We want a robotic lawn mower for owners of medium to large gardens who won't bury a boundary wire. It should keep 1,500 m² in trim by going over it every two days, run two hours on a charge, and handle 25° slopes. People will hose it down, so IPX5. Cutting height is set by hand, without tools, at least from 25 to 50 mm. It has to get through narrow garden passages and under shrubs: no more than 480 mm wide, 750 long and 300 high. One person carries it to the shed, so 14 kg at most.

Children and pets will be around it. It must meet IEC 60335-2-107. I want the blades at least 80 mm in from the edge of the body, and stopped within two seconds when someone lifts either end, tips it or hits the stop. A bump at full speed should push no harder than 150 N. Some things are fixed already. Our dock feeds 3 A through two sprung forks on 114 mm centres, made for 2 mm blades, 165 mm above the lawn. The navigation team has settled on a satellite antenna that needs clear sky and a stereo camera with its lenses 60 mm apart that needs a clear view ahead.

Plan for 30,000 a year. It's a mid-priced product, so cost matters, but it mustn't feel cheap. We work as any garden machine maker does: our own assembly hall and toolroom, and regular suppliers for castings, pressings, plastics, rubber, extrusions, machined parts, springs, motors and electronics.

The designer's answer:

**What the lawn, the slope and the ankles ask**

1. **Slope.** At the 14 kg limit, 25° pulls back with 14 × 9.81 × sin 25° = 58 N. Rolling in grass adds about 12 N, so the wheels must push 70 N.

2. **Speed: 0.45 m/s.** At 12 kg a bump carries ½ × 12 × 0.45² = 1.2 J. Over 11 mm of bumper travel that is 110 N on average. At 0.6 m/s and 14 kg it would be 2.5 J and 229 N, over the limit.

3. **Cutting width: 220 mm.** This covers 0.45 × 0.22 × 3,600 = 356 m²/h. With a third lost to overlap and turns, 1,500 m² takes 6.3 h, or four runs. Each recharge of 5 Ah at 3 A takes at least 1.7 h, so the lawn fits into two days.

**Wheels that climb without tearing turf**

4. **Three wheels, all driven, the rear one steered.** Two driven wheels with a free castor cost less. But if the driven pair carries 60% of the weight, 70 N on 25° needs a grip of 0.94; with all wheels driven it needs 0.56. Four driven wheels that skid round would scrape the lawn at every turn. Steering by ±100° lets the mower turn about the middle of its front axle.

5. **Drive.** The front wheels are Ø206, each on a 169:1 gearmotor rated at 3.6 N·m: 3.6 / 0.103 = 35 N. The Ø92 rear hub motor gives 1.1 / 0.046 = 24 N. Together that is 94 N against 70. If the front wheels carried the whole 12 kg, 59 N at 32.5 mm from the bearing would bend the Ø12 shaft at 11 MPa.

6. **Steering.** Turning the rear tyre on the spot, with half the weight on it and a grip of 0.8, takes about 0.8 × 59 × 0.063 / 4 = 0.74 N·m. The gearmotor gives 2.5 N·m at the stem through a 15:45 spur pair.

7. **A front axle that rocks and drops.** The axle housing rocks ±5° on a Ø10 pin, against two polyurethane buffers that soften knocks on one wheel. The compressed buffer gives 25 N/mm × (102 mm)² = 260 N·m/rad. Across a 25° slope, with the centre of mass 100 mm above the roll line, the body leans about 1°. The pin hangs in slots, so the axle drops 5 mm when the nose is lifted. The steering stem drops 4 mm when the tail is lifted. Hall sensors read both.

**Blades that cut grass and give way**

8. **Three small swinging blades on a disc.** Each blade is 36 × 18 × 0.6 mm, weighs 2.6 g and carries about 0.6 J at 2,300 rpm. A rigid steel bar of 220 × 40 × 2 would carry about 17 J. The motor drives the disc directly: 0.28 N·m at 2,300 rpm is 67 W.

9. **A floating deck on parallel arms.** Vertical slides that guide the whole deck would work in clippings; pinned arms keep the disc level, and only the height adjuster still slides. A screw under the knob raises a nut, and the deck rests on it through a carriage, free to ride up over bumps. The nut travels 48 mm at 3 mm a turn: 16 turns, each 2.5 mm of cut, from 20 to 60 mm. A sprung ball clicks at each turn and a dial shows the height.

**Keeping a hose out**

10. **One sealed tub under one lid.** Separate boxes would need a seal and connectors each. The lid squeezes a 3 mm silicone cord to 2.3 mm. The wheel shafts and the steering stem run in lip seals, the height screw in O-rings, the wheel motors' leads pass through bellows, and the blade motor sits under its own cup with an O-ring.

11. **A shell that is only a skin.** Six posts stand in slotted funnels in the lid. The slots point at the height screw, so uneven shrinkage doesn't move the knob off it.

12. **Eyes, sky and dock.** Camera and antenna share a plastic pod on top. Two nickel-plated brass blades, 2 mm thick, stand in the nose on 114 mm centres.

13. **Bumper and stop key.** Two springs push the bumper forward with 18 N and reach 122 N at full travel. They absorb (18 + 122) / 2 × 0.011 = 0.77 J; the brakes must take the other 0.44 J. The red key on top moves 4 mm and cuts the motor bridges in hardware.

**Moulds for the body, press tools for what hinges**

At 30,000 a year tools pay for themselves, and most pieces are shaped to leave them straight.

- Tub, lid, hatches underneath and guard: glass-filled PP, injection moulded, with drafted walls.
- Shell, nose and top panel: ASA, for sun; shell and nose are painted.
- Axle housing, end caps, motor cup and steering housing: glass-filled PA6. Bearing seats are bored after moulding, because they need closer fits.
- Pivot bracket, hanger, arms and fork: steel strip, pierced and bent in progressive dies, so each is one constant thickness.
- Plain pins: cold headed. Stem, hub, height screw and wheel spacer: turned.
- Pinion and wheel inserts: sintered, with their flats pressed in.
- Flat gaskets and battery pad: foam, cut on steel-rule dies.
- Bought: motors, 18 V 5 Ah battery, camera, antenna, receiver, computer, bearings, seals and screws.

**From the tub outwards**

1. Build the axle with gearmotors, bracket and pin; build the deck with motor, arms and height adjuster.
2. Push both up under the tub. Pegs find the brackets' holes and screws come from inside. The bellows are drawn in by their leads.
3. Fit the steering from above and the fork from below. The rear motor's lead climbs through the hollow stem.
4. Fit the boards, plug in the leads, lay the cord and screw down the lid.
5. Build the shell with nose, panel and pod. Plug it in, lower it and screw it from below; then fit skirt and bumper.
6. Fit wheels, comb, battery and hatch, and the disc last.

For service, the battery is behind four screws and each blade on one. Loops in the leads let shell or lid rise 150 mm with its plugs in. The motor leads have slack for axle and deck travel.

**Where it stands against the brief**

- Size 480 × 750 × 300: met, about 425 × 680 × 261.
- Mass 14 kg: met, 12 kg.
- 1,500 m² in two days: to be tested; the overlap is assumed.
- Two hours: to be tested. 90 Wh / 45 W = 2.0 h leaves no reserve, so the average draw must come down or the pack must grow.
- 25° slope: thrust suffices; grip on wet grass is to be tested.
- Cut 25 to 50 mm by hand: met, 20 to 60.
- Blades 80 mm inside: met, 93 mm at the nearest point of the skirt.
- Stop in two seconds, and IEC 60335-2-107: to be tested.
- Bump under 150 N: to be tested; it depends on the brakes.
- IPX5: to be tested.
- Dock: thickness, spacing and height met, 2 mm blades on 114 mm centres that cross the forks' 165 mm. They end only 3.5 mm above it, at 168.5, so contact has to be tried in your dock.
- Antenna and camera: placing met, on top and facing forward, lenses 60 mm apart; reception through the pod's cap is to be tested.
- 30,000 a year: the processes suit it. Mid-priced: not costed; suppliers' prices are needed before release. Not feeling cheap: to be judged on first samples.

Weak spots that stay open:

- Both wheel motors at peak put 14 N·m into the pivot bracket, which stresses a leg at about 167 MPa beside the pin's slot and, by 287 N × 56.4 mm / 57 mm³, at 284 MPa near the bend. DX51D may break at 270, so the bracket needs thicker strip or a stronger grade, and then a test.
- The bumper springs load their tray all the time, about 9 N each, so it may creep. The sag must be worked out; if it uses up the 1.95 mm of preload, the spring seats need thicker ribs.
- The height nut has little more than 3 mm of acetal round its thread; a falling deck has to test it.
- Weld lines form behind the guard's shaft hole and at a front corner of the tub's rim, and some mould cores are slender; gates and core supports must be settled with the toolroom before steel is cut.

design.py (build123d, millimetres) builds the pieces and their assembly, and ends with product, the parts list, where each made piece names the folder of its shop programs. Its other words: bodies: what moves as one, the first standing still; joins: how the copies of a body hold; joints: a tree, each at 0 in the pose drawn; stops: copies that meet at the end of a range; loops: pins that close a linkage; couples: gears, screws, belts and cables; followers: pushed along until they touch; rolls: how it runs on the floor; springs: their two ends; cables: drawn only; order: each copy with the way it comes from, and how far; show: about six seconds of the product at work; along: threaded on before the wire is fixed; pushed: stays until it is moved on; bends: pressed aside as the other moves; limbs: a latch, tab or flap that bends as part of its piece; yearly: how many are made in a year; spec: the ratings, loads, sizes and flows of such a product; drives: what moves each axis; tools: tool points with their payload. Part 1 of 4:

FILE: design.py
"""Robotic lawn mower, 680 x 425 x 260: two driven front wheels on a rocking axle, one driven and steered rear wheel, a floating three-blade disc."""

import math
from functools import cache
from itertools import accumulate

from build123d import *

# x runs across, y from the nose to the tail with 0 at the front axle, z up from the lawn.

DRAFT, PIN_DRAFT, LAND = 1, 0.6, 2.9  # degrees on walls and on cores; the length that a seat goes without
WALL = 2.8
FAR = 600


def pair(*points):
    """Each point and its mirror image across the centre line."""
    return [(side * p[0], *p[1:]) for p in points for side in (1, -1)]


def widened(sides, by, radius):
    """An oblong (x0, x1, y0, y1) with round corners, this much larger all round."""
    return (*(side + by * (1 if k % 2 else -1) for k, side in enumerate(sides)), radius + by)


def polar(radius, angle, centre=(0, 0)):
    return (centre[0] + radius * math.cos(math.radians(angle)), centre[1] + radius * math.sin(math.radians(angle)))


def around(radius, count, first=0, centre=(0, 0)):
    return [polar(radius, first + 360 * k / count, centre) for k in range(count)]


# Wheels and axes
WHEEL_R = 103
AXLE_Z = WHEEL_R
TYRE_X, TYRE_W = 168, 42
REAR_Y, REAR_R = 366, 46
DISC_Y = 156

# Shell, right half, from the nose round to the tail. Each row is one section up the wall:
# foot (x, y), shoulder, the shoulder's bulge, fender crest, valley, bonnet edge, top panel's edge (x, y)
SHELL_ROWS = [
    ((0, -204), (0, -207, 126), (0, -206, 134), (0, -200, 140), (0, -194, 143.5), (0, -186, 148.5), (0, -140)),
    ((55, -199.5), (55, -202.5, 126), (55, -201.5, 134), (54, -195.5, 141), (53, -190, 144.5), (52, -183, 149), (36, -138)),
    ((100, -188), (101, -191, 126), (100.5, -190, 134), (97, -184, 142), (94, -180, 146), (89, -176, 151), (60, -132)),
    ((131, -174.5), (132.5, -177, 126), (131.5, -175, 139), (123, -168, 149), (111, -164, 153), (105, -161, 160.5), (76, -123)),
    ((162, -156), (163, -157, 127), (161, -154, 150), (146, -146, 167), (119, -138, 166), (111, -136, 176), (87, -109)),
    ((190, -133), (189.5, -132.5, 128), (187, -128, 170), (166, -114, 190), (126, -106, 182), (116, -104, 194), (92, -89)),
    ((209.5, -106), (209, -105, 140), (207, -97, 189), (177, -82, 209), (131, -74, 195), (119, -73, 208), (96, -64)),
    ((212, -60), (211, -55, 195), (210, -55, 218), (183, -45, 224), (136, -38, 205), (123, -38, 219), (99, -34)),
    ((212, -5), (210.6, -3, 210), (210.2, -3, 230), (184, -2, 232), (141, 0, 213), (126, 0, 229), (102, 0)),
    ((212, 50), (210.7, 50, 200), (209.5, 50, 221), (181, 48, 228), (147, 50, 222), (129, 52, 239), (105, 52)),
    ((211, 105), (203.5, 103, 193), (193, 103, 210), (175, 103, 222), (151, 103, 233), (130, 103, 245), (107, 103)),
    ((203.5, 165), (189.5, 165, 197), (181, 165, 211), (170, 165, 221), (150, 165, 236), (128, 168, 248), (106, 168)),
    ((190, 262), (174.5, 262, 205), (168, 262, 216), (159, 262, 224), (143, 262, 236), (124.5, 262, 245), (102, 262)),
    ((178, 342), (161, 340, 212), (156, 339, 219), (149, 338, 224), (136, 337, 232), (120, 336, 239), (98, 335)),
    ((165, 388), (147, 381, 218), (143, 380, 222.5), (138, 378, 226), (128, 374, 231.5), (116, 371, 236), (94, 368)),
    ((141, 416), (124, 406, 223), (122, 404, 226), (119, 402, 228), (112, 398, 231.5), (104, 394, 234.5), (84, 390)),
    ((80, 441), (72, 427, 226), (71.5, 426, 229), (70, 424, 231), (68, 420, 233.5), (66, 415, 236), (55, 405)),
    ((0, 453), (0, 436, 227), (0, 435, 230), (0, 433, 232), (0, 429, 234.5), (0, 423, 237), (0, 411)),
]
# The flank between foot and shoulder in the same sections: heights of the foot, the band, the facet and the two edges
# of the tail's scoop, then how far in towards the shoulder the last three lie
FLANK_ROWS = [
    *7 * [(60, 74, 87, 98, 110, 0, 0, 0)],
    (70, 92, 105, 122, 140, 0.3, 0.5, 0.65),
    (85, 115, 130, 150, 170, 0.4, 0.55, 0.75),
    (100, 133, 143, 164, 177, 0.45, 0.7, 0.85),
    (106, 134, 143, 172, 183, 0.15, 0.55, 0.75),
    (106, 134, 149, 178, 188, 0.4, 0.76, 0.89),
    (106, 135, 153, 189, 195, 0.42, 0.82, 0.89),
    (106, 136, 155, 196, 200, 0.4, 0.83, 0.87),
    (106, 137, 155, 198, 201, 0.36, 0.79, 0.83),
    (106, 137, 154, 191, 205, 0.22, 0.34, 0.95),
    (106, 137, 152, 196, 211, 0.12, 0.27, 0.96),
    (106, 137, 152, 198, 213, 0.1, 0.25, 0.96),
]
SHELL_RIM = (116, 120)  # height of the lower edge behind the arch and at the tail
ARCH_R = 111
LIP_W, LIP_H = 7, 1.2  # the wall steps out round the arch, and clears the rocking wheel by 3.5
SEAM = [(-215, 136.5), (-186, 137.5), (-167, 145), (-139, 160), (-109, 176), (-76, 184)]  # between shell and nose, (y, z)
LIGHT = [(-215, 129.5), (-189, 130), (-165, 132), (-141, 139), (-127, 153), (-110, 174)]  # the light strip's lower edge
NOSE_Z = 114
NOSE_GATE = (-7, 7, -204.3, -202.2)  # a tab under the lower edge, hidden by the bumper
SEAM_GAP = 0.3
LEDGE_DROP, LEDGE_W = 3.2, 15

# The top's crown: heights along the centre line, and its radius across
CROWN = [(-170, 167), (-135, 186), (-70, 215), (0, 236), (50, 247), (103, 255), (180, 259.5), (273, 256.5), (354, 250), (411, 243), (450, 237)]
CROWN_R = 900
BEVEL_W, BEVEL_H = 6, 4

# Thread-forming screws: thread, length, pilot hole, clearance hole, boss
BIG = (3.9, 13, 3.1, 4.4, 8.4)
SMALL = (2.9, 9.5, 2.3, 3.3, 6.2)
SHORT = (2.9, 8, 2.3, 3.3, 6.2)
BOARD_T, BOARD_HOLE, LAMP_HOLE = 1.6, 3.2, 4.3
GLUE = 0.1  # play of a glued seat
SEAT_FIT, BUSH_FIT = 0.06, 0.1  # interference of a ball bearing in its bored seat, and of a polymer bush

# Top panel, hatch, stop key, keypad, rain sensor
PANEL_T = 2.8
PANEL_SCREWS = pair((44, -126), (90, -20), (97, 135), (95, 215), (80, 372))
PANEL_BOSS_H = 15
BRIDGE_Y = PANEL_SCREWS[4][1]
WELL_PLAN = [(0, 177.5, 500), (73, 180, 26), (63, 388, 24), (0, 409, 110)]
WELL_Z = 232
WELL_UNDER = WELL_Z - PANEL_T
HATCH_LIFT, HATCH_T, HATCH_GAP = 1.5, 2.5, 1.4
KEY_EDGE = [(0, 347), (26, 347, 6), (45, 358, 6), (80, 361)]  # where the hatch ends and the stop key begins
HINGE_Y, HINGE_Z, HINGE_X, HINGE_PIN = 196, 253, 38, (3, 14)
HATCH_FRONT = [(0, 180.4, 500), (71.3, 183.2, 34), (71.5, 300), (0, 300)]  # its front corners are rounder than the well's, so that it opens
HATCH_OPEN = 93
HATCH_RESTS = pair((52, 335))
HATCH_REST_Z, MAGNET_SINK = 246, 0.5  # the magnets never touch; they hold with about 6 N
KEY_LIFT, KEY_TRAVEL = 5, 4  # pressed at any edge, it still moves the switch by a third of this
KEY_FRONT = [*[(-x, y) for x, y, *_ in KEY_EDGE[:0:-1]], *KEY_EDGE[1:]]
FINGER_W, FINGER_DEPTH = 36, 7  # a scoop in the key's front lets a finger under the hatch's edge
KEY_POSTS = pair((40, 366), (33, 387))
KEY_SEAT_Z = 243
STOP_SWITCH, PLUNGER_H = (0, 378), 15
SWITCH_PINS, SWITCH_HOLE = (-8, 0, 8), 1.4  # common, normally open, normally closed
KEYS = pair((13, 297), (13, 323))
STATUS_LAMP = (0, (KEYS[0][1] + KEYS[2][1]) / 2)
KEYPAD_Z = WELL_UNDER - 6 - BOARD_T
KEYPAD_SCREWS = pair((24, 275), (24, 345))
RAIN = (82, 256)
RAIN_Z, RAIN_RIB = 250.5, 0.8  # the recess holds 2 of water, which joins the studs once it is over the rib
RAIN_STUDS = [(RAIN[0], RAIN[1] + side * 6) for side in (1, -1)]
STUD_SOCKET_Z, STUD_SOCKET_L, RAIN_WIRE = RAIN_Z - PANEL_T - 0.2, 10, 1.2  # a crimped socket and a wire for each stud

# Camera pod
POD_RIM = [(0, -128.5, 190), (70, -116, 20), (70, 0, 3)]
POD_TOP = [(0, -115.5, 170), (63, -104, 17), (63, -4, 2)]
POD_RIM_AT = (-126, 226, 4.2)  # a point (y, z) and the slope of the cap's rim
POD_TOP_AT = (-112, 240.5, 3.4)
PLINTH = (-51, 51, -57, 49, 24)
BADGE = (-41, 41, -49, 39, 17)
POD_T = 2.4
POD_SCREWS = pair((54, -34, 220), (36, 20, 233))
LENS_X, LENS_Z, LENS_D = 30, 211.5, 16
FACE_Y, FACE_W, FACE_H = -107.5, 92, 20
CAMERA_SCREWS = pair((30, -78, 224))
ANTENNA_Z = 236
ANTENNA_SCREWS = [(0, y, ANTENNA_Z) for y in (-32, 18)]

# Nose: lamp and charging contacts
SHELF_Z, SHELF_T = 121, 2.5
LAMP_SCREWS = pair((30, -184))
NOSE_SCREWS = pair((100, -171))
WING_SCREWS, WING_EAR, WING_SLOT = pair((178, -109, 158)), 6, 5  # they keep the nose's ends off the tyres; the slots take up the shrinkage
APRON_R, APRON_CENTRE, APRON_Z = 285, (0, 85), (118, 120)
CONTACT_X, CONTACT_Y, CONTACT_Z = 57, -170, 140
CONTACT_SLOT, CONTACT_T = (36, 8.6), 2
CONTACT_EAR, CONTACT_EAR_T = 24, 3
CONTACT_SCREWS = pair((CONTACT_X, CONTACT_Y + CONTACT_EAR))
BONNET_AT = (-170, 157.6, 33)  # the bonnet at the contacts: y, z and slope

# Bumper
BUMPER_R, BUMPER_CENTRE, BUMPER_X, BUMPER_END = 292, (0, 70), 211, -117
BUMPER_Z = (68.5, 112)
CHIN = (102, 135, 88)  # the raised middle of the lower edge: half widths above and below, height
BUMPER_TRAVEL, BUMPER_SWAY = 11, 1.5  # springs and brakes stop the mower from 0.45 m/s within this stroke, at about 120 N
BUMPER_SCREWS = [(0, -205, 96), *pair((172, -142, 82))]
BUMPER_MOUNTS = [(0, -155), *pair((142, -112))]
MOUNT_D = 12
TRAY_HOLES = [(19, -156), *pair((121.5, -126))]  # the outer two let a driver through to the shell's screws
ARM_HOLES = pair((107, -61), (130, -61))
BUMPER_SPRINGS, SPRING_PEG = pair((55, -152, 79)), 4.2
BUMPER_MAGNETS = pair((118, -76))

# Skirt and tail
SKIRT_FRONT = 113
SKIRT_PLAN = [(0, 467.5, 330), (169, 412.5, 85), (215.5, SKIRT_FRONT - 30)]
SKIRT_Z, SKIRT_CREASE, SKIRT_TOP, TAIL_Z = 56, 105, 113, 41
SKIRT_SCREWS = pair((163, 128), (160, 250), (107, 394))
HANDLE_SCREWS = pair((78, 424))
TAIL_R, TAIL_CENTRE = 273, (0, 181)
TAIL_GUARD_R, TAIL_END = 175, 458

# Tub and lid
TUB_T = 3
TUB_X, TUB_FRONT, TUB_REAR, TUB_REAR_R = 149, -122.5, 402, 130
TUB_Z, FLOOR_Z, ROOF_Z, REAR_FLOOR_Z, RIM_Z = 65, 72, 141, 114, 150
INSIDE_Z = ROOF_Z + TUB_T
TUNNEL = (-31, 32)
RECESS = (-131, 131, 49, 268)
TOWER_X, TOWER_Z = 52, 166
BAY, BAY_Z = (-62, 62, -118, -34), 131.5
BATTERY_HATCH = (-83, 83, -121, -31)
BATTERY_SCREWS = pair((70, -39), (70, -107))
SERVICE_HATCH, SERVICE_HOLE = (-32, 32, 291, 339), (-17, 17, 298, 332)
SERVICE_SCREWS = pair((26, 298), (26, 332))
GASKET_T, GASKET_GAP = 2, 1.4  # closed-cell foam, squeezed by 30%
BATTERY_GASKET_T, BATTERY_GAP = 3, 2
BATTERY_GASKET, SERVICE_GASKET = [widened(BAY, by, 4) for by in (3, -0.2)], [widened(SERVICE_HOLE, by, 4) for by in (5, 0)]  # outside and window
CAP_GASKET = [(-25, 25, -25, 25, 18), (-21.5, 21.5, -21.5, 21.5, 13.5)]
BATTERY_PAD, BATTERY_PAD_T = (-15, 15, -25, 25, 3), 6
WELLS, WELL_D = pair((55, 350)), 27
FRONT_WELLS, FRONT_WELL = pair((96, -90)), (20, 16)
STEP_Z, STEP_Y = 86, 310  # the floor behind the deck's recess
RELIEF, RAIL_X = 1.2, 143  # pads and skid rails on the underside
CORD_D, CORD_GAP = 3, 2.3
LID_Z = RIM_Z + CORD_GAP
LID_TOP = 210
LID_PROFILE = [(-130, 160), (-80, 184, 60), (10, 204, 150), (110, LID_TOP, 150)]
LID_SCREWS = pair((28, -131), (88, -131), (157.5, -70), (157.5, 70), (157.5, 195), (149, 319), (77.5, 397.5))
SHELL_MOUNTS = pair((126, -131.5, LID_Z + TUB_T), (173, 155, 200), (130, 374, 212))
SHELL_SLOTS = 2 * [(6.6, 4.8)] + 4 * [(5.6, 4.4)]  # in the lid; all point at the height screw, so the knob stays over it however shell and lid shrink
GROMMET_D, VENT_D = 16, 9  # a motor lead comes with its grommets on it, and its plugs pass their holes
MOTOR_LEAD, LOOM_LEAD = 4, 3
LOOM_SOCKETS, LOOM_D, LOOM_PLUG = pair((78, 120)), 16, (22, 24, 11)  # the top's wiring unplugs at the lid
COAX_SOCKETS, COAX_D, COAX_PLUG = pair((112, 122)), 12, (14, 22, 11)  # antenna and camera cross the lid screened
VENT = (100, 250)
COMB_SCREWS = pair((52, 40))

# Front axle
ROCK = 5
TUBE_X, TUBE_A, TUBE_R = 120, 48, 16
COLLAR_X, COLLAR_W, COLLAR_H = 88, 3.6, 1.6
ROCK_STOP_Z = AXLE_Z + 0.03 + Vector(COLLAR_X + COLLAR_W / 2 - 0.3, 0, TUBE_A / 2 + COLLAR_H).rotate(Axis.Y, -ROCK).Z
CAP_SCREWS = pair((22, 22), (22, -22))
MOTOR_X, MOTOR_PCD, SHAFT_D, SHAFT_FLAT = 138, 33, 12, 10.5
CAP_FLANGE, CAP_END, CAP_SEAT = 3.7, 164, (21, 10)
PIVOT_D, PIVOT_Y, PIVOT_FACE, BRACKET_T = 10, 25, 23.6, 2.5
PIVOT_W, PIVOT_T = 38, 3  # the pivot bracket's legs bear the torque of both wheel motors
PIVOT_SCREWS, TORQUE_RIB = pair((10, 12), (10, -12)), (12, PIVOT_Y - 0.2)
PIVOT_PEGS, PEG_D = [(0, 12), (0, -12)], 5
AXLE_DROP = 5  # when the nose is lifted, the axle's pin slides down this far in its bracket
AXLE_LEADS, AXLE_SPRINGS, AXLE_MAGNETS, AXLE_BUFFERS = (pair((x, 0)) for x in (31, 52, 75, 102))
BUFFER = (6, 16)  # 25 N/mm: a side slope of 20 degrees leans the deck by under 1
BOOT_FOLDS, BOOT_WALL = (5, 10), 1.8  # radii of a boot's roots and crests, and its wall along the radius: it lets the axle drop freely
BOOT_Z, MAGNET_Z, SPRING_CUP_Z = AXLE_Z + TUBE_A / 2 + 0.5, AXLE_Z + TUBE_A / 2 + 1.4, 153

# Front wheel, with z along its axis from the tyre's inner face
RIM_R, TREAD_R, LUGS = 92, 96, 24
RING_R = (87, 89.5)
WEB_Z, HUB_Z = (17, 20), (1, 21.5)
COVER_Z, COVER_T, COVER_R = 43, 2.2, RING_R[0] - 0.5
SPOKES = 5
SCOOP_MOUTH = [(-5, 24), (17, 17), (29, 75), (8, 80), (-14, 79), (-30, 46)]
SCOOP_FLOOR = [(-3, 27), (14, 22), (24, 66), (8, 70), (-7, 70), (-8, 44)]
SCOOP_DEPTH = 10
COVER_SCREWS = around(68, SPOKES, 56)
CAP_D, CAP_BORE, CAP_HEAD_Z, CAP_BARB_Z = 27, 24, COVER_Z - 2, COVER_Z - 8
SPACER_X = CAP_END - CAP_SEAT[1] + 5
SPACER_D, SPACER_L = 15, TYRE_X + HUB_Z[0] - SPACER_X
INSERT_D, INSERT_FLATS, INSERT_Z = 16, 20, (HUB_Z[0] + 2, HUB_Z[1] - 2)

# Rear wheel and steering
REAR_W, HUB_MOTOR_D, STUDS = 63, 80, 8
FORK_X, FORK_T, FORK_W, FORK_Z = 38, 3, 25, 104
STEM_D, STEM_FLAT, STEM_TOP = 15, 13.5, 196
DROP = 4  # when the tail is lifted, the stem slides down this far in the polymer bushes of its bearings
STEER_FOOT, STEER_BEARINGS, STEER_SEAT = 128, (129, 163), (30, 7)
PLATFORM_Z = (168, 171)
MODULE, GEAR_TEETH, PINION_TEETH = 1.25, 45, 15
GEAR_Z = (184, 192)
STEER_MOTOR = (0, REAR_Y - MODULE * (GEAR_TEETH + PINION_TEETH) / 2)
STEER_MOTOR_PCD = 21
STEER_SCREWS = [(x, y + side * 6) for x, y in WELLS for side in (1, -1)]
STEER, STOP_R, STOP_ANGLES = 100, 22, (120, 155)  # two ribs in the lid stop the gear's lug just past the controller's range
LUG_Z, PINION_Z = GEAR_Z[1] + 10, (GEAR_Z[0] - DROP - 1, GEAR_Z[1] + 1)

# Cutting deck, drawn at its highest setting
CUT_HIGH, CUT_LOW, FLOAT = 60, 20, 5  # from any setting the deck can rise to this much over the highest
DISC_R, BLADE_R, BLADE = 96.5, 85, (36, 18, 0.6)
CUT_R = 110
BLADE_PIVOTS = around(BLADE_R, 3, 90)
DISC_SCREWS = around(13, 3)
DISC_Z = (72, 75)
GUARD, GUARD_Z, SEAT_Z = (-114, 114, 51, 263), 82, 90
BLADE_MOTOR_D, BLADE_MOTOR_H = 57, 52
BLADE_MOTOR_SCREWS = around(23, 4, 0, (0, DISC_Y))
CUP_SCREWS = pair((22, DISC_Y - 32), (22, DISC_Y + 32))
CUP_TOP, CHEEK_TOP = 160, 152
CUP_LEAD, CUP_LAND = (0, DISC_Y - 34, 148.2), 5.1  # over the motor, in line with its socket
TOWER_LEAD = (-24, 107)
ARM_Y, ARM_ZS, ARM_L, ARM_TAIL = 60, (100, 124), 140, 168
ARM_X, ARM_T, PIN_D = 42, 2.5, 6
ARM_ANGLE = math.degrees(math.asin((CUT_HIGH - CUT_LOW) / 2 / ARM_L))
ARM_ENDS = [polar(ARM_L, ARM_ANGLE, (ARM_Y, z)) for z in ARM_ZS]
LIFT_PIN = polar(ARM_TAIL, ARM_ANGLE, (ARM_Y, ARM_ZS[1]))
HANGER_X = ARM_X + 1.4
HANGER_SCREWS, HANGER_PEGS = pair((26, 60), (26, 80)), pair((12, 70))
SPINDLE, SPINDLE_D, LEAD, CENTRE_HOLE = (0, 246), 12, 3, 1.5  # one turn is 2.5 mm of cut
NUT_TRAVEL, PIN_FLOAT = (rise * ARM_TAIL / ARM_L for rise in (CUT_HIGH - CUT_LOW, FLOAT))
NUT_Z = (TOWER_Z - 2 * SPINDLE_D, TOWER_Z)
CARRIAGE_TOP = NUT_Z[1] + 14
DOME_Z = CARRIAGE_TOP + PIN_FLOAT + 1
DETENT, DETENT_DEPTH, BALL_D = (20, SPINDLE[1]), 1, 5
KNOB_Z, KNOB_R, KNOB_FOOT = (WELL_Z + 1.2, 252), 24, WELL_UNDER - 5
GUIDE_X, GUIDE_Z = 10.4, 93  # the tub's ribs that key nut and carriage reach down past the nut's lowest place
DIAL_ANGLE, DIAL_TEETH, DIAL_R, FINGER_R = 150, 18, 22, 26.5  # the knob's finger moves the dial on by a tooth at each turn
DIAL, DIAL_Z = polar(KNOB_R + DIAL_R + 1, DIAL_ANGLE, SPINDLE), (KNOB_Z[0], KNOB_Z[0] + 2.9)
DIAL_DRAG = 1.25  # the room left to an O-ring of 1.5 cord on the dial
DIAL_POST = (6.2, DIAL_Z[1] + DIAL_DRAG)

# Boards
MAIN_BOARD, MAIN_Z = (-116, 116, -60, 44), 163
MAIN_SCREWS = pair((94, 26), (94, -26), (32, 26), (32, -26))
RADIO, COMPUTER = pair((100, 150))
COMPUTER_SCREWS = [(COMPUTER[0] + x, COMPUTER[1] + y) for x, y in pair((25, 32), (25, -32))]
RADIO_SCREWS = [(RADIO[0] + x, RADIO[1] + y) for x, y in pair((20, 30), (20, -30))]
MODULE_Z = INSIDE_Z + 8
BATTERY_LEAD = (30, -98)
SOCKET_Z, PLUG_Z = MAIN_Z + 6, MAIN_Z + 12  # where leads enter the main board's lying and upright sockets
WHEEL_SOCKET = 62
PEG_HOLES = [(x, MAIN_BOARD[2] + 4.6) for x in (BATTERY_LEAD[0], *(side * WHEEL_SOCKET + step for side in (1, -1) for step in (2.35, -2.35)))]  # for the lying sockets
MOTOR_SOCKETS = {"steering": (-WHEEL_SOCKET, 36), "cutting": (0, 36), "rear": (WHEEL_SOCKET, 36)}
SENSOR_SOCKETS = pair((108, -12), (108, 2), (108, 16))
MODULE_SOCKETS = {"computer": (-104, 38), "radio": (104, 38)}
SHELL_SOCKETS = {"keypad": (-88, 4), "lamp": (88, 12)}
DOCK_SOCKET, RAIN_SOCKET_Y = (-32, -47), 356
SENSOR_HOLES = 22  # pitch of the two screws of a Hall sensor board
STEM_SENSORS = [(*polar(23, angle, (0, REAR_Y)), PLATFORM_Z[1] + 4, angle - 90) for angle in (90, 0)]  # their ratio gives the steering angle, their strength the stem's drop
AXLE_SENSORS = [(x, y, INSIDE_Z + 7, 90) for x, y in AXLE_MAGNETS]  # their difference gives the axle's rock, their sum its drop
SENSORS = [*[(x, y, FLOOR_Z + 10, 90) for x, y in BUMPER_MAGNETS], *AXLE_SENSORS, *STEM_SENSORS]
BATTERY, BATTERY_Z = (112, 76, 54), TUB_Z + 8
PLUG_HOLE, PLUG_NOSE = (16, 13.5), (10, 8.5)  # the battery plug's hole and nose, each with a flat; the plug floats by 0.4 in its hole
SEAL_Z, LID_SEAL_Z, SPINDLE_TOP = DOME_Z + 7, LID_TOP - 7, 246
CLINCH_D, PIN_PLAY, SEAL_WASHER = 5.4, 0.1, 1
STEM_SPIGOT, STEM_BORE, STEM_FLAT_Z, STEM_PLAY = 14, 10, PLATFORM_Z[1] + DROP + 3, 0.04
PAD_Z, BLADE_BEVEL, BLADE_HOLE = CUT_HIGH + 1, 20, 5.8
HUB_D, HUB_H, HUB_PILOT, SET_SCREW_Z = 36, 9, 14, 4.5
CUP_R, MOTOR_SEAL = 31, (52, 1.5)
GLAND_R, GLAND_H = CUP_R + 1.3, 2.6  # the cup's bore for its O-ring
GLAND_LEAD, GLAND_ANGLE = 2.5, 20  # its lead-in, to ISO 3601-2
GLAND_Z = SEAT_Z + GLAND_LEAD  # a shoulder on the guard's spigot carries the ring past the lead-in


# ---------------------------------------------------------------- sketches and features used by many pieces


def outline(*corners):
    """A polygon through (x, y) or (x, y, corner radius)."""
    with BuildSketch() as sketch:
        Polygon(*[c[:2] for c in corners], align=None)
        for corner in corners:
            if len(corner) > 2 and corner[2]:
                fillet(sketch.vertices().sort_by_distance((*corner[:2], 0))[0], corner[2])
    face = sketch.face()
    return face if face.normal_at().Z > 0 else -face


def symmetric(*corners):
    """An outline from its right half."""
    return outline(*corners, *[(-c[0], *c[1:]) for c in corners[::-1] if c[0]])


def pair_of_edges(*corners):
    """The corners down one edge of a leg and up its mirror image."""
    return [*corners, *[(-c[0], *c[1:]) for c in corners[::-1]]]


def oblong(x0, x1, y0, y1, radius=0):
    return outline((x0, y0, radius), (x1, y0, radius), (x1, y1, radius), (x0, y1, radius))


def tiles(points, width, length, radius=0):
    return Sketch([oblong(x - width / 2, x + width / 2, y - length / 2, y + length / 2, radius) for x, y, *_ in points])


def discs(points, d):
    return Sketch([Face(Wire.make_circle(d / 2, Plane((x, y, 0)))) for x, y, *_ in points])


def disc(d):
    return discs([(0, 0)], d)


def slots(points, length, width, angle=0):
    with BuildSketch() as sketch:
        with Locations(*[p[:2] for p in points]):
            SlotOverall(length, width, rotation=angle)
    return sketch.sketch


def flatted(d, across, both=False):
    """A round with one flat (or two), this far across."""
    with BuildSketch() as sketch:
        Circle(d / 2)
        with Locations((0, 0 if both else (across - d) / 2 - 1)):
            Rectangle(d + 2, across if both else across + 2, mode=Mode.INTERSECT)
    return sketch.sketch


def grown(face, by):
    return Face(face.outer_wire().offset_2d(by)) if by else face


def prism(sketch, start, end, draft=DRAFT, on=Plane.XY):
    """The sketch drawn from start to end along the plane's normal, narrowing by the draft."""
    solids, way = [], on.z_dir * math.copysign(1, end - start)
    for face in sketch.faces():
        solid = Solid.extrude(on.offset(start) * face, way * abs(end - start))
        if draft:
            sides = [f for f in solid.faces() if abs(f.normal_at().dot(way)) < 0.5]
            solid = solid.draft(sides, Plane(on.offset(start).origin, z_dir=way), draft)
        solids.append(solid)
    return solids


def pad(sketch, start, end, draft=DRAFT, on=Plane.XY):
    add(prism(sketch, start, end, draft, on))


def pocket(sketch, start, end, draft=DRAFT, on=Plane.XY):
    add(prism(sketch, start, end, draft, on), mode=Mode.SUBTRACT)


def bore(points, d, start, end, on=Plane.XY):
    pocket(discs(points, d), start, end, 0, on)


def cored(points, d, mouth, floor, on=Plane.XY):
    """Moulded holes that narrow from their mouth."""
    pocket(discs(points, d), mouth, floor, PIN_DRAFT, on)


def turned(*profile, at=(0, 0)):
    """A profile of (radius, z) revolved about an upright axis."""
    return Solid.revolve(Plane.XZ * outline(*profile), 360, Axis.Z).translate((*at, 0))


def across(profile, half=FAR):
    """A side view (y, z) drawn right across the mower."""
    return prism(profile, -half, half, 0, Plane.YZ)[0]


def between(rows, steps):
    """Rows of numbers with more rows put between them, on smooth curves that never overshoot; steps says how many to each gap."""
    rates = [[(v - u) / n for u, v in zip(a, b)] for a, b, n in zip(rows, rows[1:], steps)]
    slopes = [rates[0], *([2 * p * q / (p + q) if p * q > 0 else 0 for p, q in zip(a, b)] for a, b in zip(rates, rates[1:])), rates[-1]]
    out = []
    for k, n in enumerate(steps):
        for t in (i / n for i in range(n)):
            weights = ((1 + 2 * t) * (1 - t) ** 2, t * (1 - t) ** 2 * n, t * t * (3 - 2 * t), t * t * (t - 1) * n)
            out.append([sum(w * v for w, v in zip(weights, values)) for values in zip(rows[k], slopes[k], rows[k + 1], slopes[k + 1])])
    return out + [list(rows[-1])]


def bosses(points, face, root, screw=BIG, on=Plane.XY):
    """Screw bosses from their root to their face, cored down to the root."""
    spread = 2 * abs(face - root) * math.tan(math.radians(DRAFT / 2 + 0.1))
    pad(discs(points, screw[4] + spread), root + math.copysign(0.5, root - face), face, DRAFT / 2 + 0.1, on)
    cored(points, screw[2], face, root, on)


def hanging(posts, d, roof, depth, spread=0.7):
    """Posts that stand on (x, y, z) with this diameter and end this deep under a curved wall."""
    post = Solid.make_cone(d / 2, d / 2 + spread, 65)
    return [post.translate(p).split(roof(*p[:2]).offset(-depth), Keep.BOTTOM) for p in posts]


def lowered(points, by=1):
    return [(x, y, z - by) for x, y, z in points]


def raised(points, z):
    return [(*p[:2], z) for p in points]


def slope(y, z, angle):
    """The plane through (y, z) that rises to the tail by the angle; its x and y read as in plan."""
    along = Vector(0, 1, 0).rotate(Axis.X, angle)
    return Plane(Vector(0, y, z) - along * y, x_dir=(1, 0, 0), z_dir=Vector(0, 0, 1).rotate(Axis.X, angle))


def sensor_holes(x, y, z, angle):
    return [polar(side * SENSOR_HOLES / 2, angle, (x, y)) for side in (1, -1)]


def gear_outline(teeth, backlash=0.15):
    """Involute teeth of 20 degrees, one of them on +x."""
    pitch = MODULE * teeth / 2
    base, root, tip = pitch * math.cos(math.radians(20)), pitch - 1.25 * MODULE, pitch + MODULE
    involute = lambda r: math.tan(a := math.acos(min(base / r, 1))) - a
    half = lambda r: math.degrees(math.pi / 2 / teeth - backlash / 2 / pitch + involute(pitch) - involute(r))
    flank = [max(base, root) + (tip - max(base, root)) * share for share in (0, 0.1, 0.3, 0.65, 1)]
    edges = []
    for k in range(teeth):
        angle, step = 360 * k / teeth, 360 / teeth
        up, down = ([Vector(polar(r, angle + side * half(r))) for r in flank] for side in (-1, 1))
        gap = [down[0], *(Vector(polar(root, a)) for a in (angle + half(root), angle + step - half(root)) if root < base), Vector(polar(flank[0], angle + step - half(flank[0])))]
        arcs = [Edge.make_three_point_arc(*side[k : k + 3]) for side in (up, down) for k in (0, 2)]
        edges += [*arcs, Edge.make_line(up[-1], down[-1]), *(Edge.make_line(a, b) for a, b in zip(gap, gap[1:]))]
    return Face(Wire(edges))


# ---------------------------------------------------------------- the skin


@cache
def crown_line():
    return Edge.make_spline([Vector(0, y, z) for y, z in CROWN], parameters=[(y - CROWN[0][0]) / (CROWN[-1][0] - CROWN[0][0]) for y, _ in CROWN])


def crown_z(x, y):
    """Height of the top panel."""
    return crown_line().geom_adaptor().Value((y - CROWN[0][0]) / (CROWN[-1][0] - CROWN[0][0])).Z() - x * x / (2 * CROWN_R)


def crown_plane(x, y):
    return Plane((x, y, crown_z(x, y)), z_dir=(x / CROWN_R, crown_z(x, y - 0.5) - crown_z(x, y + 0.5), 1))


@cache
def crown_body(depth):
    """All that lies deeper than this under the crown."""
    wires = []
    for y in range(CROWN[0][0], CROWN[-1][0] + 1, 31):
        left, right = (Vector(x, y, crown_z(x, y) - depth) for x in (-130, 130))
        top = Edge.make_bezier(left, Vector(0, y, 2 * (crown_z(0, y) - depth) - left.Z), right)
        wires.append(Wire([top, *Wire.make_polygon([right, (130, y, 100), (-130, y, 100), left], close=False).edges()]))
    return Solid.make_loft(wires)


def stations():
    """How far round the shell the given sections lie, and the finer ones between them, with the number of steps in each gap."""
    gaps = [math.dist(a[3], b[3]) for a, b in zip(SHELL_ROWS, SHELL_ROWS[1:])]
    steps = [max(2, round(gap / 24)) for gap in gaps]
    return [0, *accumulate(gaps)], [0, *accumulate(gap / n for gap, n in zip(gaps, steps) for _ in range(n))], steps


def half_ring(points):
    """A curve from the nose round to the tail that crosses the centre line squarely."""
    points, at = [Vector(p) for p in points], stations()[len(points) > len(SHELL_ROWS)]
    ends = [(points[1].X / at[1], 0, 0), (-points[-2].X / (at[-1] - at[-2]), 0, 0)]
    return Edge.make_spline(points, [Vector(end) for end in ends], parameters=at, scale=False)


def refined(points):
    curve = half_ring(points).geom_adaptor()
    return [Vector(curve.Value(station)) for station in stations()[1]]


def ring_solid(rows, spans, caps=False):
    """A band round the mower for each span of the rows' points: flat between two, curved over three. Open ends get flat caps."""
    faces = []
    for span in spans:
        blends = [(1, 0), (0, 1)] if len(span) == 2 else [((1 - t) ** 2, 2 * t * (1 - t), t * t) for t in (0, 0.25, 0.5, 0.75, 1)]
        rings = [half_ring([sum((row[i] * w for i, w in zip(span, blend)), Vector()) for row in rows]) for blend in blends]
        faces += Shell.make_loft([Wire([ring]) for ring in rings], ruled=len(span) == 2).faces()
    faces += [face.mirror(Plane.YZ) for face in faces]
    for i in (spans[0][0], spans[-1][-1]) if caps else ():
        rim = half_ring([row[i] for row in rows])
        faces.append(Face(Wire([rim, rim.mirror(Plane.YZ)])))
    return Solid(Shell(faces)).fix()


@cache
def shell_net():
    """The shell's sections, each a row of points from the foot up to the top panel's ledge."""
    rings, net = [refined(ring) for ring in zip(*SHELL_ROWS)], []
    for (foot, shoulder, bulge, crest, valley, bonnet, edge), flank, along in zip(zip(*rings), between(FLANK_ROWS, stations()[2]), tangents(rings[-1])):
        lean, inward = Vector(shoulder.X, shoulder.Y) - foot, Vector(-along.Y, along.X).normalized()
        low = [foot + lean * share + Vector(0, 0, z) for z, share in zip(flank, (0, min(flank[5], 0.6 / lean.length), *flank[5:]))]
        fall = crest.Z - valley.Z
        dish = (crest + valley) / 2 + Vector(0, 0, 0.225 * (fall + math.hypot(fall, 8)))
        ledge = [(edge + inward * width, BEVEL_H + drop) for width, drop in ((0, 0), (0.1, LEDGE_DROP), (LEDGE_W, LEDGE_DROP))]
        net.append([*low, shoulder, bulge, crest, dish, valley + (dish - valley) * 0.35, valley, valley + (bonnet - valley) * 0.3, bonnet, *(Vector(p.X, p.Y, crown_z(p.X, p.Y) - drop) for p, drop in ledge)])
    return net


def tangents(line):
    """Directions along a half outline that is mirrored at both ends."""
    ghost = lambda p: Vector(-p.X, p.Y, p.Z)
    line = [ghost(line[1]), *line, ghost(line[-2])]
    return [(b - a).normalized() for a, b in zip(line, line[2:])]


@cache
def shell_rows(depth):
    """The same sections, this far under the surface."""
    net = shell_net()
    ways = list(zip(*(tangents(ring) for ring in zip(*net))))
    rows = []
    for row, along in zip(net, ways):
        moved = []
        for i, p in enumerate(row):
            normals = [along[i].cross(row[j + 1] - row[j]).normalized() for j in (i - 1, i) if 0 <= j < len(row) - 1]
            moved.append(p - (normals[0] + normals[-1]) * (depth / (1 + normals[0].dot(normals[-1]))))
        rows.append(moved)
    return rows


SHELL_SPANS = [(0, 1), (1, 2), (2, 3), (3, 4), (4, 5), (5, 6, 7), (7, 8, 9), (9, 10, 11), (11, 12), (12, 13), (13, 14), (14, 15)]  # flats, with curves over the shoulder, the fender and the valley


@cache
def shell_wall(outer=0.0, inner=WALL):
    """The wall between two depths under the surface."""
    rows, count = [a + b for a, b in zip(shell_rows(outer), shell_rows(inner))], len(shell_net()[0])
    return ring_solid(rows, [*SHELL_SPANS, *([i + count for i in span] for span in SHELL_SPANS), (0, count), (count - 1, 2 * count - 1)])


def arch_band(width, outer, inner):
    """The flank between two depths under the surface, this far round the wheel arch."""
    spans, count = SHELL_SPANS[:6], SHELL_SPANS[5][-1] + 1
    rows = [a[:count] + b[:count] for a, b in zip(shell_rows(outer), shell_rows(inner))]
    flank = ring_solid(rows, [*spans, *([i + count for i in span] for span in spans), (0, count), (count - 1, 2 * count - 1)])
    return flank & across(discs([(0, AXLE_Z - 1)], 2 * (ARCH_R + width)) & oblong(-FAR, FAR, NOSE_Z - 4, FAR))


@cache
def lipped_wall():
    return shell_wall() + arch_band(LIP_W, -LIP_H, 1) - arch_band(LIP_W - 2, WALL - LIP_H, WALL + 1)


@cache
def shell_body(depth):
    """All that lies deeper than this under the surface."""
    rows = [[*row, Vector(row[-1].X * 0.8, row[-1].Y * 0.9 + 14, 265), Vector(row[0].X * 1.01, row[0].Y * 1.01, 30)] for row in shell_rows(depth)]
    return ring_solid(rows, [(-1, 0), *SHELL_SPANS, (-3, -2)], caps=True)


@cache
def shell_plane(x, y):
    point, normal = shell_wall().find_intersection_points(Axis((x, y, 300), (0, 0, -1)))[0]
    return Plane(point, z_dir=normal * math.copysign(1, normal.Z))


def side_curve(points, lift):
    return Spline(*[(y, z + lift) for y, z in points])


def under_shell(lift=0.0):
    """What lies below the shell's edge: the nose seam, the wheel arch and the rim."""
    with BuildSketch() as view:
        with BuildLine():
            seam = side_curve(SEAM, lift)
            Polyline(seam @ 1, (0, AXLE_Z), (ARCH_R - 10, SHELL_RIM[0] + lift), (453, SHELL_RIM[1] + lift), (FAR, SHELL_RIM[1] + lift), (FAR, 0), (-FAR, 0), (-FAR, SEAM[0][1] + lift), seam @ 0)
        make_face()
        with Locations((0, AXLE_Z - 1)):
            Circle(ARCH_R + lift)
    return across(view.sketch)


def panel_foot(x, y):
    """Height at which a boss of the top panel stands in its cup."""
    return round(crown_z(x, y) - PANEL_BOSS_H)


def shell_cups():
    """The hollows that take the top panel's bosses."""
    return [prism(discs([p], SMALL[4] + 1), panel_foot(*p), panel_foot(*p) + 22, -2)[0] for p in PANEL_SCREWS]


def bridge_z():
    return panel_foot(*PANEL_SCREWS[4]) - WALL


def make_shell():
    """The silver shell: bonnet, fenders and flanks, open on top for the panel."""
    feet = [(x, y, panel_foot(x, y) - WALL) for x, y in PANEL_SCREWS]
    posts = [*SHELL_MOUNTS, *raised(NOSE_SCREWS, shelf_faces(NOSE_SCREWS[0][1])[1] + 0.03), *raised(LAMP_SCREWS, SHELF_Z + SHELF_T + BOARD_T), *raised(CONTACT_SCREWS, CONTACT_Z + CONTACT_EAR_T)]
    posts += lowered(WING_SCREWS, -SHELF_T)
    ledge, reach = BEVEL_H + LEDGE_DROP + 1.2, PANEL_SCREWS[4][0] - 5
    with BuildPart() as bridge:  # it ties the flanks together and carries the gate
        pad(oblong(-reach - 3.4, reach + 3.4, BRIDGE_Y - 20, BRIDGE_Y + 20), 255, bridge_z())
        pocket(oblong(-reach + 0.4, reach - 0.4, BRIDGE_Y - 30, BRIDGE_Y + 30), bridge_z() + 3.4, 260, -DRAFT)
        add(crown_body(ledge + 0.4), mode=Mode.INTERSECT)
        pad(discs([(0, BRIDGE_Y)], 8), bridge_z() + 1, 250, 3)
    with BuildPart() as shell:
        add(lipped_wall())
        add([under_shell(), *contact_slots(), *ledge_gaps()], mode=Mode.SUBTRACT)
        # cups for the panel's bosses; bosses for the lid's towers, the nose and the contacts
        add([bridge.part, *hanging(feet, SMALL[4] + 6, crown_plane, ledge), *hanging(posts, BIG[4], shell_plane, WALL * 0.6)])
        add([*shell_cups(), *hanging(lowered(posts), BIG[2], shell_plane, WALL + 0.4, -0.65), *hanging(lowered(feet), SMALL[3], crown_plane, ledge, -0.65)], mode=Mode.SUBTRACT)
    return shell.part


def ledge_gaps():
    """The ledge makes way for the panel's well and for its rain sensor."""
    return prism(grown(symmetric(*WELL_PLAN), PANEL_T + 0.3) + slots([RAIN], 34, 22, 90), 225, 252, -DRAFT)


def contact_slots():
    return prism(slots(pair((CONTACT_X, CONTACT_Y)), CONTACT_SLOT[0] + 0.5, CONTACT_SLOT[1] + 0.5, 90), 135, 185, -0.6)


def under_light(lift):
    """What lies below the light strip's lower edge, and behind its tip."""
    with BuildSketch() as view:
        with BuildLine():
            edge = side_curve(LIGHT, lift)
            tip = edge @ 1
            Polyline(tip, (tip.X + 12, tip.Y + 20), (0, tip.Y + 20), (0, 0), (-FAR, 0), (-FAR, LIGHT[0][1] + lift), edge @ 0)
        make_face()
    return across(view.sketch)


def under_seam(lift):
    with BuildSketch() as view:
        with BuildLine():
            seam = side_curve(SEAM, lift)
            Polyline(seam @ 1, (0, NOSE_Z - 2), (-FAR, NOSE_Z + 5), (-FAR, SEAM[0][1] + lift), seam @ 0)
        make_face()
        with Locations((0, AXLE_Z - 1)):
            Circle(ARCH_R, mode=Mode.SUBTRACT)
    return across(view.sketch)


def shelf_faces(y, screw_y=LAMP_SCREWS[0][1], z=SHELF_Z):
    """Heights of the underside and the top of the nose's shelf or of its ears, which taper to the rear."""
    taper = 0.03 + (y - screw_y) * math.tan(math.radians(PIN_DRAFT))
    return z + taper, z + SHELF_T - taper

def make_nose():
    """The fascia under the light strip, with a shelf for the lamp board and an ear at each end."""
    with BuildPart() as nose:
        add(lipped_wall() & under_seam(-SEAM_GAP))
        add(under_light(0), mode=Mode.INTERSECT)
        with BuildPart(mode=Mode.PRIVATE) as shelf:
            pad(symmetric((0, -215), (116, -215), (112, -162, 6), (84, -162, 6), (70, -175, 10), (0, -175)), SHELF_Z - 1, SHELF_Z + 5, 0)
            add(across(outline(*[(y, shelf_faces(y)[k]) for y, k in ((-220, 0), (-160, 0), (-160, 1), (-220, 1))])), mode=Mode.INTERSECT)
            pocket(slots([(x, y + 20) for x, y in LAMP_SCREWS + NOSE_SCREWS], 40 + BIG[3], BIG[3], 90), SHELF_Z - 1, SHELF_Z + 5, 0)
            add(shell_body(WALL / 2), mode=Mode.INTERSECT)
        with BuildPart(mode=Mode.PRIVATE) as ears:
            x, y, z = WING_SCREWS[0]
            front, back = y - 3 * WING_EAR, y + WING_EAR
            plan = [(x - 1.5 * WING_EAR, front), (BUMPER_X, front), (BUMPER_X, back), (x - WING_EAR, back, 2)]
            pad(Sketch([outline(*pair(*plan)[side::2]) for side in (0, 1)]), z - 1, z + 5, 0)
            add(across(outline(*[(end, shelf_faces(end, y, z)[k]) for end, k in ((front - 1, 0), (back + 1, 0), (back + 1, 1), (front - 1, 1))])), mode=Mode.INTERSECT)
            pocket(slots(pair((x, back)), 2 * WING_EAR + WING_SLOT, WING_SLOT, 90), z - 1, z + 5, 0)
            add(under_light(0), mode=Mode.INTERSECT)
            add(shell_body(WALL / 2), mode=Mode.INTERSECT)
        add([shelf.part, ears.part])
        pad(oblong(*NOSE_GATE), NOSE_Z + 2, NOSE_Z - 0.8, 0)
    return nose.part


def make_apron():
    """The dark floor between nose and tub; it keeps clippings from the lamp and the contacts."""
    (under, top), back = APRON_Z, TUB_FRONT - 1.5
    with BuildPart() as apron:
        pad(discs([APRON_CENTRE], 2 * APRON_R) & oblong(-190, 190, -FAR, back), under, top)
        for points, d in ((NOSE_SCREWS, 10), (LAMP_SCREWS, 13)):
            pad(discs(points, d), top - 0.5, shelf_faces(points[0][1] - d / 2)[0])
        bore(NOSE_SCREWS, BIG[3], under - 1, top + 2)
        bore(NOSE_SCREWS, 8, under - 1, under + 0.5)
        bore(LAMP_SCREWS, 9, under - 1, top + 2)
        # room for the middle bumper mount, the springs' guides and a driver
        pocket(discs(BUMPER_MOUNTS[:1], 25) + slots([(x, y + 5) for x, y, _ in SHELL_MOUNTS[:2]], 20, 10, 90) + tiles([(0, back)], 6, 44) + tiles([(x, back) for x, *_ in BUMPER_SPRINGS], 20, 11, 2), under - 1, top + 1, 0)
    return apron.part


def make_light_strip():
    with BuildPart() as strip:
        add(shell_wall(0.2, WALL - 0.2) & under_seam(-0.1))
        add(under_light(0.1), mode=Mode.SUBTRACT)
    return strip.part


@cache
def panel_body(inset):
    """The top panel's outline with its bevel, from well below to well above."""
    rows, edges = [], [row[-3] for row in shell_net()]
    for edge, along in zip(edges, tangents(edges)):
        inward, points = Vector(-along.Y, along.X).normalized(), []
        for width, rise in ((0.4, -LEDGE_DROP - 6), (0.6, 0.3), (1.4 * BEVEL_W, 1.4 * BEVEL_H)):
            p = edge + inward * (width + inset * (1 if rise < 1 else 0.6))
            points.append(Vector(p.X, p.Y, crown_z(p.X, p.Y) - BEVEL_H + rise - 0.55 * inset))
        low, high = points[0] - inward * 2, points[-1] + inward * 5
        rows.append([Vector(low.X, low.Y, 140), *points, Vector(high.X, high.Y, 290)])
    return ring_solid(rows, [(0, 1), (1, 2), (2, 3), (3, 4)], caps=True)


def panel_hollows(grow=0.0):
    """The well under the hatch, the rain sensor's recess and the cups for the pod's bosses."""
    return [
        *prism(grown(symmetric(*WELL_PLAN), grow), 265, WELL_Z - grow),
        *prism(slots([RAIN], 24 + 1.6 * grow, 12 + 1.6 * grow, 90), RAIN_Z - grow, 262, -20),
        *[prism(discs([p], SMALL[4] + 1 + 2 * grow), p[2] - grow, p[2] + 25, -2)[0] for p in POD_SCREWS],
    ]


def hinge_blocks():
    """Both bearings of the hatch, seen from the side."""
    with BuildSketch() as view:
        with Locations((HINGE_Y, HINGE_Z)):
            Circle(3.5)
        Polygon((HINGE_Y - 3.5, HINGE_Z), (HINGE_Y - 3.9, WELL_Z - 1), (HINGE_Y + 3.9, WELL_Z - 1), (HINGE_Y + 3.5, HINGE_Z), align=None)
    return across(view.sketch) & Compound(prism(tiles(pair((HINGE_X + 6.2, HINGE_Y)), 12, 20), WELL_Z - 2, 260, 0.6))


def hinge_slots(way):
    """Each pin lies in a saddle that is open above (1) and ends under an arch that is open below (-1)."""
    d, solids = HINGE_PIN[0] + 0.2, []
    for x, y in pair((HINGE_X + 5 - 2.5 * way, HINGE_Y)):
        seat = prism(discs([(y, HINGE_Z)], d), x - 2.5, x + 2.5, 0, Plane.YZ)[0]
        solids += (seat + prism(tiles([(x, y)], 5, d), HINGE_Z, HINGE_Z + way * 28, -PIN_DRAFT)[0]).solids()
    return solids


def make_top_panel():
    """The dark panel, with the well for knob, keypad and stop key."""
    inside = crown_body(PANEL_T / 2)
    feet = [(x, y, panel_foot(x, y)) for x, y in PANEL_SCREWS]
    with BuildPart() as panel:
        add(panel_body(0) & crown_body(0))
        add(crown_body(BEVEL_H + LEDGE_DROP - 0.4), mode=Mode.SUBTRACT)
        add(panel_body(PANEL_T) & crown_body(PANEL_T), mode=Mode.SUBTRACT)
        add([*(solid & inside for solid in panel_hollows(PANEL_T)), *hanging(feet, SMALL[4], crown_plane, PANEL_T - 0.6)])
        add([*panel_hollows(), *hanging(lowered(feet), SMALL[2], crown_plane, PANEL_T + 0.4, -0.65)], mode=Mode.SUBTRACT)
        pad(tiles([RAIN], 14, 2), RAIN_Z - 1, RAIN_Z + RAIN_RIB, 2)
        bore(RAIN_STUDS, 3, RAIN_Z - 4, RAIN_Z + 1)
        # under the pod
        pocket(symmetric((0, -108), (50, -108, 4), (50, -72, 4), (27, -72), (27, 25, 4), (0, 25)), 185, 250, -0.6)
        add([prism(discs([p], SMALL[3]), p[2] - 4, p[2] + 1, 0)[0] for p in POD_SCREWS], mode=Mode.SUBTRACT)
        # in the well
        add(hinge_blocks())
        add(hinge_slots(1) + hinge_slots(-1), mode=Mode.SUBTRACT)
        pocket(oblong(-HINGE_X + 2, HINGE_X - 2, HINGE_Y - 12, HINGE_Y + 10, 3), WELL_Z + 1, WELL_UNDER - 1)
        pad(discs(HATCH_RESTS, 10.6), WELL_Z - 1, HATCH_REST_Z)
        pocket(discs(HATCH_RESTS, 6.6), WELL_UNDER - 1, HATCH_REST_Z - 5.5)
        bore(HATCH_RESTS, 6 + GLUE, HATCH_REST_Z - 3 - MAGNET_SINK, HATCH_REST_Z)
        pad(discs([DETENT], 9.8), WELL_UNDER + 1, WELL_Z - 14)
        cored([DETENT], BALL_D + 0.35, WELL_Z + 1, WELL_Z - 12)
        bore([DETENT], 2, WELL_Z - 11, WELL_Z - 15)  # a drain
        bosses(KEYPAD_SCREWS, KEYPAD_Z + BOARD_T, WELL_UNDER, SHORT)
        bore(KEYPAD_SCREWS, SHORT[2] - 0.2, WELL_UNDER - 1, WELL_UNDER + 1)
        bore([SPINDLE], 17, WELL_UNDER - 1, WELL_Z + 1)
        pad(discs([DIAL], 12), WELL_Z - 0.5, DIAL_Z[0])
        pad(discs([DIAL], DIAL_POST[0]), DIAL_Z[0], DIAL_POST[1], PIN_DRAFT)
        cored([DIAL], SHORT[2], DIAL_POST[1], WELL_UNDER - 1)
        pad(symmetric((0, DIAL_R + 1), (2.5, DIAL_R + 7), (0, DIAL_R + 7)).translate(DIAL), WELL_Z - 0.5, WELL_Z + 2, 3)  # the pointer
        bore(KEYS, 13, WELL_UNDER - 1, WELL_Z + 1)
        bore([STATUS_LAMP], 3.6, WELL_UNDER - 1, WELL_Z + 1)
        bore(KEY_POSTS, 6.8, WELL_UNDER - 1, WELL_Z + 1)
        pad(tiles([STOP_SWITCH], 24.4, 10.8, 2.5), WELL_Z - 1, WELL_Z + 2)  # a kerb keeps rain off the keypad board
        pocket(tiles([STOP_SWITCH], 21, 7.4, 1), WELL_UNDER - 1, WELL_Z + 3)
    return panel.part


def key_side():
    """The part of the plan that lies behind the hatch."""
    return symmetric(*KEY_EDGE, (KEY_EDGE[-1][0], 430), (0, 430))


def hatch_plan():
    """Its front edge stands back, to swing down into the well."""
    plan = grown(symmetric(*WELL_PLAN), -HATCH_GAP)
    return (plan - grown(key_side(), 0.6) - (oblong(-FAR, FAR, 0, 230) - symmetric(*HATCH_FRONT))).face()


def make_hatch():
    with BuildPart() as hatch:
        pad(hatch_plan(), 240, 266, 2)
        add(crown_body(-HATCH_LIFT), mode=Mode.INTERSECT)
        chamfer(hatch.faces().sort_by(Axis.Z)[-1].edges(), 0.8)
        add(crown_body(HATCH_T - HATCH_LIFT), mode=Mode.SUBTRACT)
        # hinge lugs and the two feet that hold the catch's magnets
        inside = crown_body(HATCH_T / 2 - HATCH_LIFT)
        lug = outline((HINGE_Y - 3.6, HINGE_Z - 3.8, 3.4), (HINGE_Y + 3.6, HINGE_Z - 3.8, 3.4), (HINGE_Y + 9, 262), (HINGE_Y - 5, 262))
        add([across(lug) & solid & inside for solid in prism(tiles(pair((HINGE_X - 2.2, HINGE_Y)), 4.4, 40), 263, 245, 0.6)])
        bore([(HINGE_Y, HINGE_Z)], HINGE_PIN[0], -HINGE_X - 1, HINGE_X + 1, Plane.YZ)
        add(hanging(raised(HATCH_RESTS, HATCH_REST_Z), 9.4, crown_plane, 0))
        bore(HATCH_RESTS, 6 + GLUE, HATCH_REST_Z, HATCH_REST_Z + 3 + MAGNET_SINK)
    return hatch.part


def key_plan():
    return (grown(symmetric(*WELL_PLAN), -HATCH_GAP) & grown(key_side(), -0.6)).face()


def key_body(inset):
    """The stop key's shape, with a bevel along the front and the tail of its top."""
    with BuildPart() as body:
        pad(grown(key_plan(), -inset), WELL_Z + KEY_TRAVEL - inset, 262, 1.5)
        add(crown_body(inset - KEY_LIFT), mode=Mode.INTERSECT)
        add(across(outline((380, 252.5 - inset), (410, 244 - inset), (410, 270), (370, 270), (370, 255.3 - inset))), mode=Mode.SUBTRACT)
        for (x0, y0, *_), (x1, y1, *_) in zip(KEY_FRONT, KEY_FRONT[1:]):
            middle, along = Vector((x0 + x1) / 2, (y0 + y1) / 2), Vector(x1 - x0, y1 - y0).normalized()
            bevel = Plane(middle + Vector(0, 0, crown_z(middle.X, middle.Y) + 0.8 - 1.3 * inset), x_dir=along, z_dir=(along.Y * 0.7, -along.X * 0.7, 1))
            pocket(tiles([(0, 0)], math.dist((x0, y0), (x1, y1)) + 4, 30), 0, 12, -40, bevel)
        y = KEY_EDGE[0][1]
        scoop = Plane((0, y, crown_z(0, y) + 0.8 - FINGER_DEPTH - 1.3 * inset), x_dir=(1, 0, 0), z_dir=(0, -0.7, 1))
        pocket(tiles([(0, 0)], FINGER_W + inset, 44), 0, 12, -40, scoop)
    return body.part


def make_stop_key():
    with BuildPart() as key:
        add(key_body(0))
        add(key_body(2), mode=Mode.SUBTRACT)
        # guide posts with spring seats, and the rib that works the switch
        inside = key_body(1)
        add([solid.split(Plane.XY.offset(KEY_SEAT_Z + 1), Keep.BOTTOM) for solid in prism(discs(KEY_POSTS, 6), WELL_UNDER, 260, -PIN_DRAFT)])
        ribs = prism(tiles(KEY_POSTS, 12, 1.6), KEY_SEAT_Z, 260, -DRAFT) + prism(tiles(KEY_POSTS, 1.6, 11), KEY_SEAT_Z, 260, -DRAFT) + prism(discs(KEY_POSTS, 6.4), KEY_SEAT_Z, 260, -DRAFT)
        add([solid & inside for solid in ribs + prism(tiles([STOP_SWITCH], 10, 2.6), 260, KEYPAD_Z + BOARD_T + PLUNGER_H)])
        cored(KEY_POSTS, SMALL[2], WELL_UNDER, WELL_UNDER + 16)
    return key.part


def cap_body(inset):
    """The pod's cap with its plinth, this far under the surface."""
    rim, top = slope(*POD_RIM_AT), slope(*POD_TOP_AT)
    shrunk = lambda plan, by: symmetric(*[(x and x - by, y + (by if y < -50 else -by), max(r - by, 1)) for x, y, r in plan])
    x0, x1, y0, y1, r = PLINTH
    with BuildPart() as body:
        loft([rim.offset(-inset) * shrunk(POD_RIM, inset - 0.1), rim.offset(2.5 - inset / 3) * shrunk(POD_RIM, inset), top.offset(-inset) * shrunk(POD_TOP, inset * 0.7)], ruled=True)
        with BuildPart(mode=Mode.PRIVATE) as plinth:
            pad(oblong(x0 + inset - 1, x1 - inset + 1, y0 + inset - 1, y1 - inset + 1, r - inset), 234, 256, 4)
            split(bisect_by=top.offset(1.5 - inset), keep=Keep.BOTTOM)
        add(plinth.part)
    return body.part


def make_pod_cap():
    top = slope(*POD_TOP_AT)
    with BuildPart() as cap:
        add(cap_body(0))
        add(cap_body(POD_T), mode=Mode.SUBTRACT)
        pocket(oblong(PLINTH[0] + POD_T - 1, PLINTH[1] - POD_T + 1, PLINTH[2] + POD_T - 1, PLINTH[3] - POD_T + 1, PLINTH[4] - POD_T), 234, 228, -4)
        add(crown_body(-0.3), mode=Mode.SUBTRACT)
        pocket(oblong(*BADGE), 3, 0.5, 0, top)
        # bosses for the panel's, the camera's and the antenna's screws
        posts = POD_SCREWS + CAMERA_SCREWS + ANTENNA_SCREWS
        add(hanging(posts, SMALL[4], lambda x, y: top, 0.4))
        add(hanging(lowered(posts), SMALL[2], lambda x, y: top, 1.6, -0.65), mode=Mode.SUBTRACT)
    return cap.part


def make_antenna_window():
    with BuildPart() as window:
        pad(grown(oblong(*BADGE), -0.2), 0, 1.2)
    return window.part


def pod_body(inset):
    """The pod's black walls lean out towards the cap."""
    plan = lambda nose: symmetric((0, nose + inset, 190), (68.5 - inset, nose + 12 + inset, 20 - inset), (69.8 - inset, -6 + inset))
    with BuildPart() as body:
        loft([Plane.XY.offset(185) * plan(-111.5), Plane.XY.offset(240) * plan(-129.5)], ruled=True)
    return body.part


def pod_funnel(grow):
    """The recess round the lenses."""
    size = lambda w, h, r: oblong(-w / 2 - grow, w / 2 + grow, LENS_Z - 1 - h / 2 - grow, LENS_Z - 1 + h / 2 + grow, r + grow)
    with BuildPart() as funnel:
        loft([Plane.XZ.offset(-FACE_Y - (0 if grow else 0.01)) * size(FACE_W, FACE_H, 6), Plane.XZ.offset(130) * size(FACE_W + 30, FACE_H + 4, 8)], ruled=True)
    return funnel.part


def make_pod_body():
    with BuildPart() as body:
        add(pod_body(0))
        add(pod_body(POD_T), mode=Mode.SUBTRACT)
        add(pod_funnel(2) & pod_body(POD_T / 2))
        add(pod_funnel(0), mode=Mode.SUBTRACT)
        pocket(tiles([(0, LENS_Z - 1)], FACE_W + 4.2, FACE_H + 4.2, 8.1), -FACE_Y, -FACE_Y - 12, -0.6, Plane.XZ)
        split(bisect_by=slope(*POD_RIM_AT), keep=Keep.BOTTOM)
        add(crown_body(-0.3), mode=Mode.SUBTRACT)
    return body.part


def make_pod_face():
    """The gloss plate round the lenses, lying flat; the raised chin is part of it."""
    with BuildPart() as face:
        pad(oblong(-FACE_W / 2 - 1.6, FACE_W / 2 + 1.6, -FACE_H / 2 - 1.6, FACE_H / 2 + 1.6, 7.6), 0, -1.5)
        pad(symmetric((0, -FACE_H / 2 + 0.2), (23, -FACE_H / 2 + 0.2), (19, -FACE_H / 2 + 3.2), (0, -FACE_H / 2 + 3.2)), 0, 2, 3)
        bore(pair((LENS_X, 1)), LENS_D + 0.3, -2, 1)
    return face.part


def holder_hollow(depth):
    """The room under the bezel; it is shallower round the blade."""
    bonnet, room = slope(0, BONNET_AT[1] - CONTACT_Z, BONNET_AT[2]), slots([(0, 0)], CONTACT_SLOT[0] - 3.5, CONTACT_SLOT[1] - 3.5, 90)
    whole = prism(room, -1, 40, 0.6)[0]
    return whole.split(bonnet.offset(-5 - depth), Keep.BOTTOM) + (whole & prism(oblong(-9, 9, -30, -5), -1, 40)[0]).split(bonnet.offset(-depth), Keep.BOTTOM)


def standing_blade():
    return Pos(-CONTACT_T / 2, 0, 0) * Plane.YZ.location * make_contact_blade()


def make_contact_holder():
    """Bezel and lead-in fin, moulded round a charging blade; its origin is under the slot's middle."""
    bonnet = slope(0, BONNET_AT[1] - CONTACT_Z, BONNET_AT[2])
    length, width = CONTACT_SLOT
    with BuildPart() as holder:
        pad(slots([(0, 0)], length + 0.5, width + 0.5, 90), 0, 40, 0.6)
        split(bisect_by=bonnet.offset(0.5), keep=Keep.BOTTOM)
        fin = outline((-15.5, 5), (-15, 13, 2), (-6.5, 20, 2), (-3, 20), (-3, 12))
        add(across(fin) & prism(tiles([(0, 0)], 4, 60), 0, 30, 0.6)[0])
        pad(tiles([(0, CONTACT_EAR - 6)], 12, 21, 4), 0, CONTACT_EAR_T)
        add([holder_hollow(2.6), standing_blade()], mode=Mode.SUBTRACT)
        bore([(0, CONTACT_EAR)], BIG[3], -1, 4)
    return holder.part


CONTACT_OUTLINE = [(-3, 7, 1), (1.5, 7, 1), (1.5, -10, 2), (9.5, -10, 2), (9.5, 14, 1), (14, 17, 1), (14, 28.5, 2), (5, 28.5, 3), (-3, 20.5, 1)]
CONTACT_LUG = (5.5, -6)  # the M3 hole for the lead's ring terminal, on a tab under the holder
